**Kick-off: spare jaw plate for a quarry jaw crusher**

Quarry operators need a replacement jaw plate, the toothed liner that breaks the rock and shields the swinging jaw from wear. We expect to sell 120 a year, singly. It is a mid-priced wear part: buyers weigh price against working hours.

The crusher fixes these interfaces; no public standard covers them. Heights are from the jaw's seat.

- Seat: flat, 1,360 x 1,004 mm. The plate must bear on it flat within 0.5 mm a metre and clear the jaw's corners, which rise just outside it.
- Lower ledge and upper wedge: each bears on a face 30 degrees from square to the seat, 36 to 58 mm up. The faces are 1,400 mm apart at 36 mm and close in above. Two bolts pull the wedge straight back, 150 kN each.
- Two keys on the centre line, 60 x 60 mm and 20 mm high, 300 mm between centres about the middle.
- Cheek plates 1,034 mm apart, not to be touched.
- Facing plate: crests every 130 mm, the first 65 mm either side of centre. Ours must mesh.

Targets:

- Carry 2,000 kN, even on one tooth, at 270 strokes a minute, in rock up to 280 MPa.
- At least 35 mm of wear on the teeth before 10 mm remains, and at least 500 working hours.
- Turn end for end at half wear, with mounting faces repeating within 2 mm.
- At most 160 mm above the seat and 1,300 kg.
- Hang upright from chains or a locking lifting tool, either end up.
- Let large lumps in and product out freely, with the jaws at 18 to 27 degrees.

It works outdoors, dry and dusty, and may be stored in a yard.

We have a foundry for iron, bronze, aluminium and low-alloy steels, plus plate cutting, welding, machining, grinding, heat treatment and painting. Suppliers cover forgings, rubber, plastics and fasteners.

**Design reasoning**

## What the crusher does to the plate

Three cases size the plate:

- **Crushing.** At 280 MPa, 2,000 kN needs 2,000,000 / 280 = 7,100 mm² of rock contact, about 85 x 85 mm. That fits on one tooth, so I place it over the middle and over a hollow in the back. A third place, centred 40 mm from the outlet end, is harsher than real rock, as part of the patch would hang off the tooth.
- **Repetition.** 500 h x 60 x 270 is 8.1 million strokes. Valleys and pocket corners must be round.
- **Clamping.** Without friction, 300 kN on the wedge gives 300 / sin 30° = 600 kN on the bevel. Over about 25.4 x 1,000 mm that is 24 MPa. The two bevels together press the plate back with 600 kN.

Turning the plate end for end makes both ends alike.

## Choosing the layout

| Choice | Taken | Alternative | Why it loses |
|---|---|---|---|
| Division | One full-length plate | Two half-length plates | Each half has only one clamped end; the jaw has no clamp in the middle |
| Face | Level middle, both ends falling 5° | Level throughout | Crests stand about 15 mm further into the mouth and outlet |
| | | Both ends falling 10° | With the jaws at 27° the bite is 37°, past the 33° where lumps slip |
| Tooth flanks | 45° to the face | 40° | Teeth 44.5 mm high: 34.5 mm of wear, under the 35 mm target |
| | | 50° | Teeth 59 mm high: the plate must be thicker and heavier to keep 55 mm of metal over the pockets |
| Back | Pockets between ribs | Solid | About 95 kg more metal, and 0.39 m² more to grind |

## Teeth that mesh and still clear the bevels

The facing plate sets the 130 mm pitch. Seven full crests stand at 0, ±130, ±260 and ±390 mm, opposite its valleys. With 45° flanks, 15 mm crest radii and 18 mm valley radii, the teeth are 51 mm high.

A part tooth along each side fills the strip beyond the last valley. At full height it would end in a 45° edge at the plate's side, which would chip. I drop it 30 mm, which leaves a land about 23 mm wide before its edges are rounded.

The face falls by 5° from about 185 mm inside each end, blended by a 400 mm radius. The valleys meet the end walls about 78 mm above the seat, 20 mm clear of the bevels, which stop at 58 mm. The web over the pockets sets the 145 mm thickness: at 140 mm it would be 50 mm instead of 55 mm, and its bending stress about a fifth higher. Using the full 160 mm would add 0.015 m x 1.40 m² x 7,850 kg/m³ = 165 kg and leave nothing of the 1,300 kg.

## A back that bears, lifts and can be fed

The pockets stand on a grid of five by six, with six left out of the middle, so 24 remain. Each is 105 x 135 mm at its floor and 35 mm deep. Ribs of about 48 and 51 mm separate neighbouring mouths, and a rim of about 118 mm runs round the outside. The bearing area is about 0.95 m², so the mean pressure is 2,000,000 / 950,000 = 2.1 MPa.

At least 55 mm of web stays between valley and pocket. If the whole load punched through over one pocket, the shear would be 2,000,000 / (450 x 55) = 81 MPa.

Four 50 mm holes stand in the second valley from each side, at 650 x 980 mm. Each opens into a corner pocket, where a lifting tool less than 35 mm deep can lock without standing proud of the back. Two holes at each end allow lifting either way up; two carry 1,165 x 9.81 / 2 = 5.7 kN each.

The solid middle, about 535 x 443 mm, gives the casting's riser a place to sit and feed the thick section.

## One slot for two keys

Two closed recesses would also hold the plate lengthwise and fight the ledge. One centred slot holds it only sideways, and works either way round. It is 60.5 mm wide, giving 0.25 mm a side, and 25 mm deep, leaving 5 mm over the keys. It runs out into a pocket at each end, so the cutter has somewhere to leave. A 4 mm lead-in guides the plate over the keys.

Below the bevels the rim draws in by 20 mm at each end and 8 mm at each side, to clear the jaw's corners.

## Steel we can pour

| Material | For | Against |
|---|---|---|
| 42CrMo4, hardened to about 40 HRC at the surface | Strong; we can pour and harden it | Less tough than manganese steel; blows do not harden its skin; softer inside a section this thick |
| Manganese steel Mn18Cr2 | Tough core, skin hardens under blows | Our foundry does not pour it |
| High-chromium iron | Very hard | Brittle under single-tooth blows |

I take 42CrMo4. Whether its lower toughness stands single-tooth blows stays open: notched-bar tests on hardened castings must show it, or the hardness must come down.

Cutting the plate from a 150 mm slab starts at 1.40 x 1.02 x 0.15 x 7,850 = 1,680 kg and turns about a third into chips. A forging die this large is hard to pay back at 120 a year. Sand casting needs one pattern and a core box.

| Piece or face | Material | Process | What it asks of the shape |
|---|---|---|---|
| Jaw plate | 42CrMo4 | Sand cast teeth down, stress relieved | Parting at the widest outline, 36 mm up; 2° draft on the walls, 8° in the pockets |
| Back and bevels | same | Rough milled with 2 mm left on, hardened, ground | Open faces a wheel can reach |
| Keyway | same | Milled before hardening, 2 mm deeper to allow for the grinding | Open ends, 3 mm corner radii |
| Lifting holes | same | Cored | Large enough for a sand core |
| All over | Green paint | Painted last | Thin coat |

Casting teeth down puts the riser on the back, where its stump is milled away.

## Fitting it to the jaw

No parts are bought in; the wedge, bolts and keys stay with the crusher.

1. Lock out the crusher, remove the old plate and clean the seat.
2. Lock the tool in the upper holes and lower the plate into the ledge, tilted 3°. The nearer key starts 500 mm from the heel, where the back stands 500 x tan 3° = 26 mm off: clear of the 20 mm key.
3. Rock it back over the keys and block it.
4. Fit the wedge and tighten its bolts.
5. Remove the tool, set the gap, run, and retighten.

## Check against the brief

| Target | Verdict |
|---|---|
| Back flat within 0.5 mm a metre | To be tested on hardened castings. Hardening may bow it an estimated 1.4 mm; grinding off 0.5 mm would leave 0.9 against 0.68 mm allowed over the length. So 2 mm is left on for grinding, which takes out the whole bow with 2 - 1.4 = 0.6 mm to spare |
| Ledge, wedge and jaw corners | Bevels met as drawn: 30°, 36 to 58 mm up, 1,400 mm apart; room at the jaw's corners to be checked, as their profile is not given |
| Keys | To be tested: 0.25 mm a side as milled, but the slot is not refinished after hardening |
| Cheek plates | To be checked on castings: about 6 mm at the corners with the plate skewed as far as key play allows, less casting scatter |
| Mesh with facing plate | Met as drawn: 130 mm pitch, valleys at ±65 mm |
| 2,000 kN on one tooth, 270 strokes a minute | Not shown: a corner tooth overloads the heel, as told below. To be reshaped and worked out, then tested |
| 35 mm of wear | Met on the seven full teeth, 41 mm; missed on the part teeth at the sides, 11 mm |
| 500 hours | To be tested |
| Turned end for end within 2 mm | To be tested on castings: both ends are drawn alike, with 1.5 mm allowed on the place of the wedge face |
| 160 mm and 1,300 kg | Met: 145 mm, about 1,165 kg |
| Lifting either end up | Met for tackle that passes a 50 mm hole and locks within the 35 mm pocket: 5,700 / (50 x 55) = 2 MPa on the metal at each hole |
| Lumps in, product out | To be tested, both. At a friction of about 0.3 between rock and steel, lumps slip above 2 x arctan 0.3 = 33°; the jaws at their widest and the falling end make 27 + 5 = 32° |
| 120 a year, middle price | Suits one pattern; not costed, so the price per working hour has still to be worked out |
| Outdoors, stored in a yard | Painted all over against rust; the paint and its thickness are still to be specified |

Weak spots, all still open:

- With all the force on a corner tooth, I estimate 250 MPa of tension there and about 1,300 MPa of compression at the heel's very corner, where the metal will bed in: steel at 40 HRC has a strength of about 1,250 MPa. The heel's corner must be reshaped to spread the load, and the tension checked for fatigue over 8.1 million strokes.
- Tramp iron can dent a crest: buyers must be asked whether a magnet guards the feed.
- The part teeth are only 21 mm high, so they reach 10 mm after 11 mm of wear. Reaching 45 mm at 45° would take 45 - 21 = 24 mm of a land only 23 mm wide, so I ask those who set the target: may the 35 mm count on the seven full teeth alone?
- The falling end eases the outlet by 5° but steepens the bite at the inlet by the same amount, to as much as 32°. That is only 1° short of slipping: rock with a friction below about 0.29 may still slip there with the jaws at 27°. The friction of the buyers' rock must be measured before release, and the fall made shallower if it is below that.

The model below has the part teeth 21 mm high. No pattern should be ordered until the question on them is answered, the heel's corner is reshaped and the rock's friction is known, since all three shape the casting.

design.py (build123d, millimetres) builds the pieces and their assembly, and ends with product, the parts list, where each made piece names the folder of its shop programs. Its other words: bodies: what moves as one, the first standing still; order: each copy with the way it comes from, and how far; stands: false if it is held, hung or bolted down; mounted: what a wall, door or bench holds; part_of: the larger machine; carries: the load of its use; yearly: how many are made in a year; spec: the ratings, loads, sizes and flows of such a product; tolerances: datums, sizes and fits that matter, by piece.

FILE: design.py
"""Jaw plate of a jaw crusher: one reversible casting, lying on its back with the teeth along y."""
from math import cos, radians, tan

from build123d import *


MATERIAL = "alloy steel 42CrMo4"
LENGTH, WIDTH, THICKNESS = 1400, 1020, 145
DRAFT, CORNER_R, EDGE_R = 2, 10, 4

TEETH, PITCH, FLANK_ANGLE = 7, 130, 45
CREST_R, VALLEY_R = 15, 18
EDGE_TOOTH_DROP = 30  # the part tooth along each side stands this much lower
RAMP_LENGTH, RAMP_ANGLE, RAMP_R = 185, 5, 400  # the face falls toward both ends

HOLE_D, HOLE_SPAN_X, HOLE_SPAN_Y = 50, 5 * PITCH, 980

TOE_Z, HEEL_SETBACK, SIDE_SETBACK = 36, 20, 8  # below the toe the rim draws in, clear of the jaw's corners
WEDGE_HEIGHT, WEDGE_ANGLE = 22, 30  # open bevel below the valleys at each end, for the jaw's ledge or wedge
WEDGE_REACH, SHOULDER_Z = WEDGE_HEIGHT * tan(radians(WEDGE_ANGLE)), TOE_Z + WEDGE_HEIGHT
WEDGE_MID_Y, WEDGE_MID_Z = (LENGTH - WEDGE_REACH) / 2, TOE_Z + WEDGE_HEIGHT / 2

POCKET_COLUMNS, POCKET_ROWS = 5, 6  # the corner ones lie behind the holes, for the lifting tool to lock in
POCKET_PITCH_X, POCKET_PITCH_Y = HOLE_SPAN_X / (POCKET_COLUMNS - 1), HOLE_SPAN_Y / (POCKET_ROWS - 1)
POCKET_W, POCKET_L, POCKET_DEPTH, POCKET_R = 105, 135, 35, 18  # at the floor
POCKET_DRAFT, POCKET_FILLET = 8, 12
RISER_PAD_D = 440  # the middle of the back stays solid

KEYWAY_W, KEYWAY_DEPTH = 60.5, 25  # for two keys 60 x 60 x 20, 300 apart about the middle of the jaw
KEYWAY_L, KEYWAY_R, KEYWAY_LEAD = 3 * POCKET_PITCH_Y, 3, 4  # it runs out into a pocket at each end

CRUSHING_FORCE = 2_000_000  # newtons
LAST_BITE = 40  # from the outlet end
LAST_BITE_Z = THICKNESS - (RAMP_LENGTH - LAST_BITE) * tan(radians(RAMP_ANGLE))


def tooth_gaps():
    """Section of the room above the teeth, with the crests on y = 0."""
    slope = tan(radians(FLANK_ANGLE))
    apex = CREST_R / cos(radians(FLANK_ANGLE)) - CREST_R
    land = (TEETH + 1) * PITCH / 2 - (apex + EDGE_TOOTH_DROP) / slope
    wave = [(i * PITCH / 2, apex - i % 2 * slope * PITCH / 2) for i in range(-TEETH, TEETH + 1)]
    side = [(land, -EDGE_TOOTH_DROP), (WIDTH, -EDGE_TOOTH_DROP), (WIDTH, PITCH)]
    with BuildSketch() as gaps:
        Polygon(*wave, *side, *[(-x, y) for x, y in reversed(side)], align=None)
        corners = gaps.vertices().filter_by_position(Axis.X, -WIDTH / 2, WIDTH / 2)
        fillet(corners - corners.group_by(Axis.Y)[0], CREST_R)
        fillet(gaps.vertices().group_by(Axis.Y)[0], VALLEY_R)
    return gaps.sketch


def mirrored(*half):
    """Corners of a symmetric section, from those of its right half."""
    return [*half, *[(-across, z) for across, z in reversed(half)]]


def keyway_section(stock=0):
    """Section (x, z) of the keyway: parallel flanks, and a lead-in that runs out through any stock on the back."""
    half = KEYWAY_W / 2
    with BuildSketch() as keyway:
        Polygon(*mirrored((half + KEYWAY_LEAD + stock, -stock), (half, KEYWAY_LEAD), (half, KEYWAY_DEPTH)), align=None)
        fillet(keyway.vertices().group_by(Axis.Y)[-1], KEYWAY_R)
    return keyway.sketch


def back_pockets():
    """The drafted pockets between the seating ribs, running out through the back."""
    floor = Plane.XY.offset(POCKET_DEPTH)
    with BuildPart() as pocket:
        with BuildSketch(floor):
            RectangleRounded(POCKET_W, POCKET_L, POCKET_R)
        extrude(amount=-2 * POCKET_DEPTH)
        draft(pocket.faces().filter_by(Plane.XY, reverse=True), floor, POCKET_DRAFT)
        fillet(pocket.edges().group_by(Axis.Z)[-1], POCKET_FILLET)
    grid = GridLocations(POCKET_PITCH_X, POCKET_PITCH_Y, POCKET_COLUMNS, POCKET_ROWS)
    return [place * pocket.part for place in grid if place.position.length > RISER_PAD_D / 2]


def casting():
    """The plate without its keyway."""
    gaps, pockets = tooth_gaps(), back_pockets()
    side, toe, shoulder = WIDTH / 2, LENGTH / 2, LENGTH / 2 - WEDGE_REACH
    lean = THICKNESS * tan(radians(DRAFT))
    knee, run = toe - RAMP_LENGTH, 2 * RAMP_LENGTH
    low = THICKNESS - run * tan(radians(RAMP_ANGLE))
    with BuildPart() as plate:
        # Slab, drafted from the toes, and seated right out to the tooth ends
        with BuildSketch(Plane.YZ):
            Polygon(*mirrored((toe - HEEL_SETBACK, 0), (toe, TOE_Z), (shoulder, SHOULDER_Z),
                              (shoulder - lean, SHOULDER_Z + THICKNESS)), align=None)
        extrude(amount=WIDTH, both=True)
        with BuildSketch(Plane.XZ):
            Polygon(*mirrored((side - SIDE_SETBACK, 0), (side, TOE_Z), (side - lean, TOE_Z + THICKNESS)), align=None)
        extrude(amount=LENGTH, both=True, mode=Mode.INTERSECT)
        fillet(plate.edges().filter_by(Plane.XY, reverse=True), CORNER_R)

        # Teeth along the crowned face, rounded all round the rim
        with BuildLine(Plane.YZ) as crown:
            FilletPolyline((-knee - run, low), (-knee, THICKNESS), (knee, THICKNESS), (knee + run, low), radius=RAMP_R)
        path = crown.wire()
        with BuildSketch(Plane(path @ 0, x_dir=(1, 0, 0), z_dir=-(path % 0))):
            add(gaps)
        sweep(path=path, mode=Mode.SUBTRACT)
        walls = plate.faces().filter_by(lambda face: face.normal_at().Z < cos(radians(FLANK_ANGLE + RAMP_ANGLE)))
        fillet(walls.edges() & (plate.faces() - walls).edges(), EDGE_R)

        # Pockets in the back
        add(pockets, mode=Mode.SUBTRACT)

        # Lifting holes in the second valley from each side, rounded where the tool or chain bears
        with Locations((0, 0, THICKNESS)), GridLocations(HOLE_SPAN_X, HOLE_SPAN_Y, 2, 2):
            Hole(HOLE_D / 2)
        fillet(plate.edges(Select.LAST).group_by(Axis.Z)[0], EDGE_R)
    return plate.part


def make_jaw_plate():
    blank, keyway = casting(), keyway_section()
    with BuildPart() as plate:
        add(blank)
        # Keyway on the centre line, which leaves the sides free to spread
        with BuildSketch(Plane.XZ):
            add(keyway)
        extrude(amount=KEYWAY_L / 2, both=True, mode=Mode.SUBTRACT)
    return plate.part


if __name__ == "__main__":
    assembly = Compound(children=[
        Location((0, 0, 0)) * make_jaw_plate(),  # Jaw plate-1
    ])

product = {
    "name": "Jaw crusher jaw plate",
    "yearly": 120,
    "part_of": "jaw crusher",
    "pieces": {"Jaw plate": {"folder": "jaw_plate", "material": MATERIAL, "finish": "#089a48 paint"}},
    "bodies": {"plate": ["Jaw plate-1"]},
    "stands": False,
    "mounted": ["Jaw plate-1"],  # held at its ribs and rim, wedge faces and keyway
    "order": [{"put": ["Jaw plate-1"]}],
    "carries": [{"on": ["Jaw plate-1"], "newtons": CRUSHING_FORCE}],
    # The crusher's wedge takes up the scatter in the length over the wedge faces.
    "tolerances": {"Jaw plate": {"datums": [[WIDTH / 2 - PITCH / 2, 0, 0], [0, -WEDGE_MID_Y, WEDGE_MID_Z]],
                                 "features": [{"at": [0, WEDGE_MID_Y, WEDGE_MID_Z], "place": 1.5}]}},
    "spec": {
        "size": [WIDTH, LENGTH, THICKNESS],
        "grams": 1_165_000,
        "use": "quarry, outdoor",
        # The mounting faces follow the crusher's own drawing: no public standard sets them.
        "mates": [["Jaw plate-1", "flat jaw seat"], ["Jaw plate-1", f"{WEDGE_ANGLE} degree clamping wedge"],
                  ["Jaw plate-1", "locating keys"]],
        # The rock loads many crests at once; here all acts on one: over the keyway, a pocket or its end
        "loads": [{"on": "Jaw plate-1", "newtons": CRUSHING_FORCE, "way": [0, 0, -1], "at": [0, -y, z]}
                  for y, z in [(0, THICKNESS), (HOLE_SPAN_Y / 2, THICKNESS), (LENGTH / 2 - LAST_BITE, LAST_BITE_Z)]],
    },
}
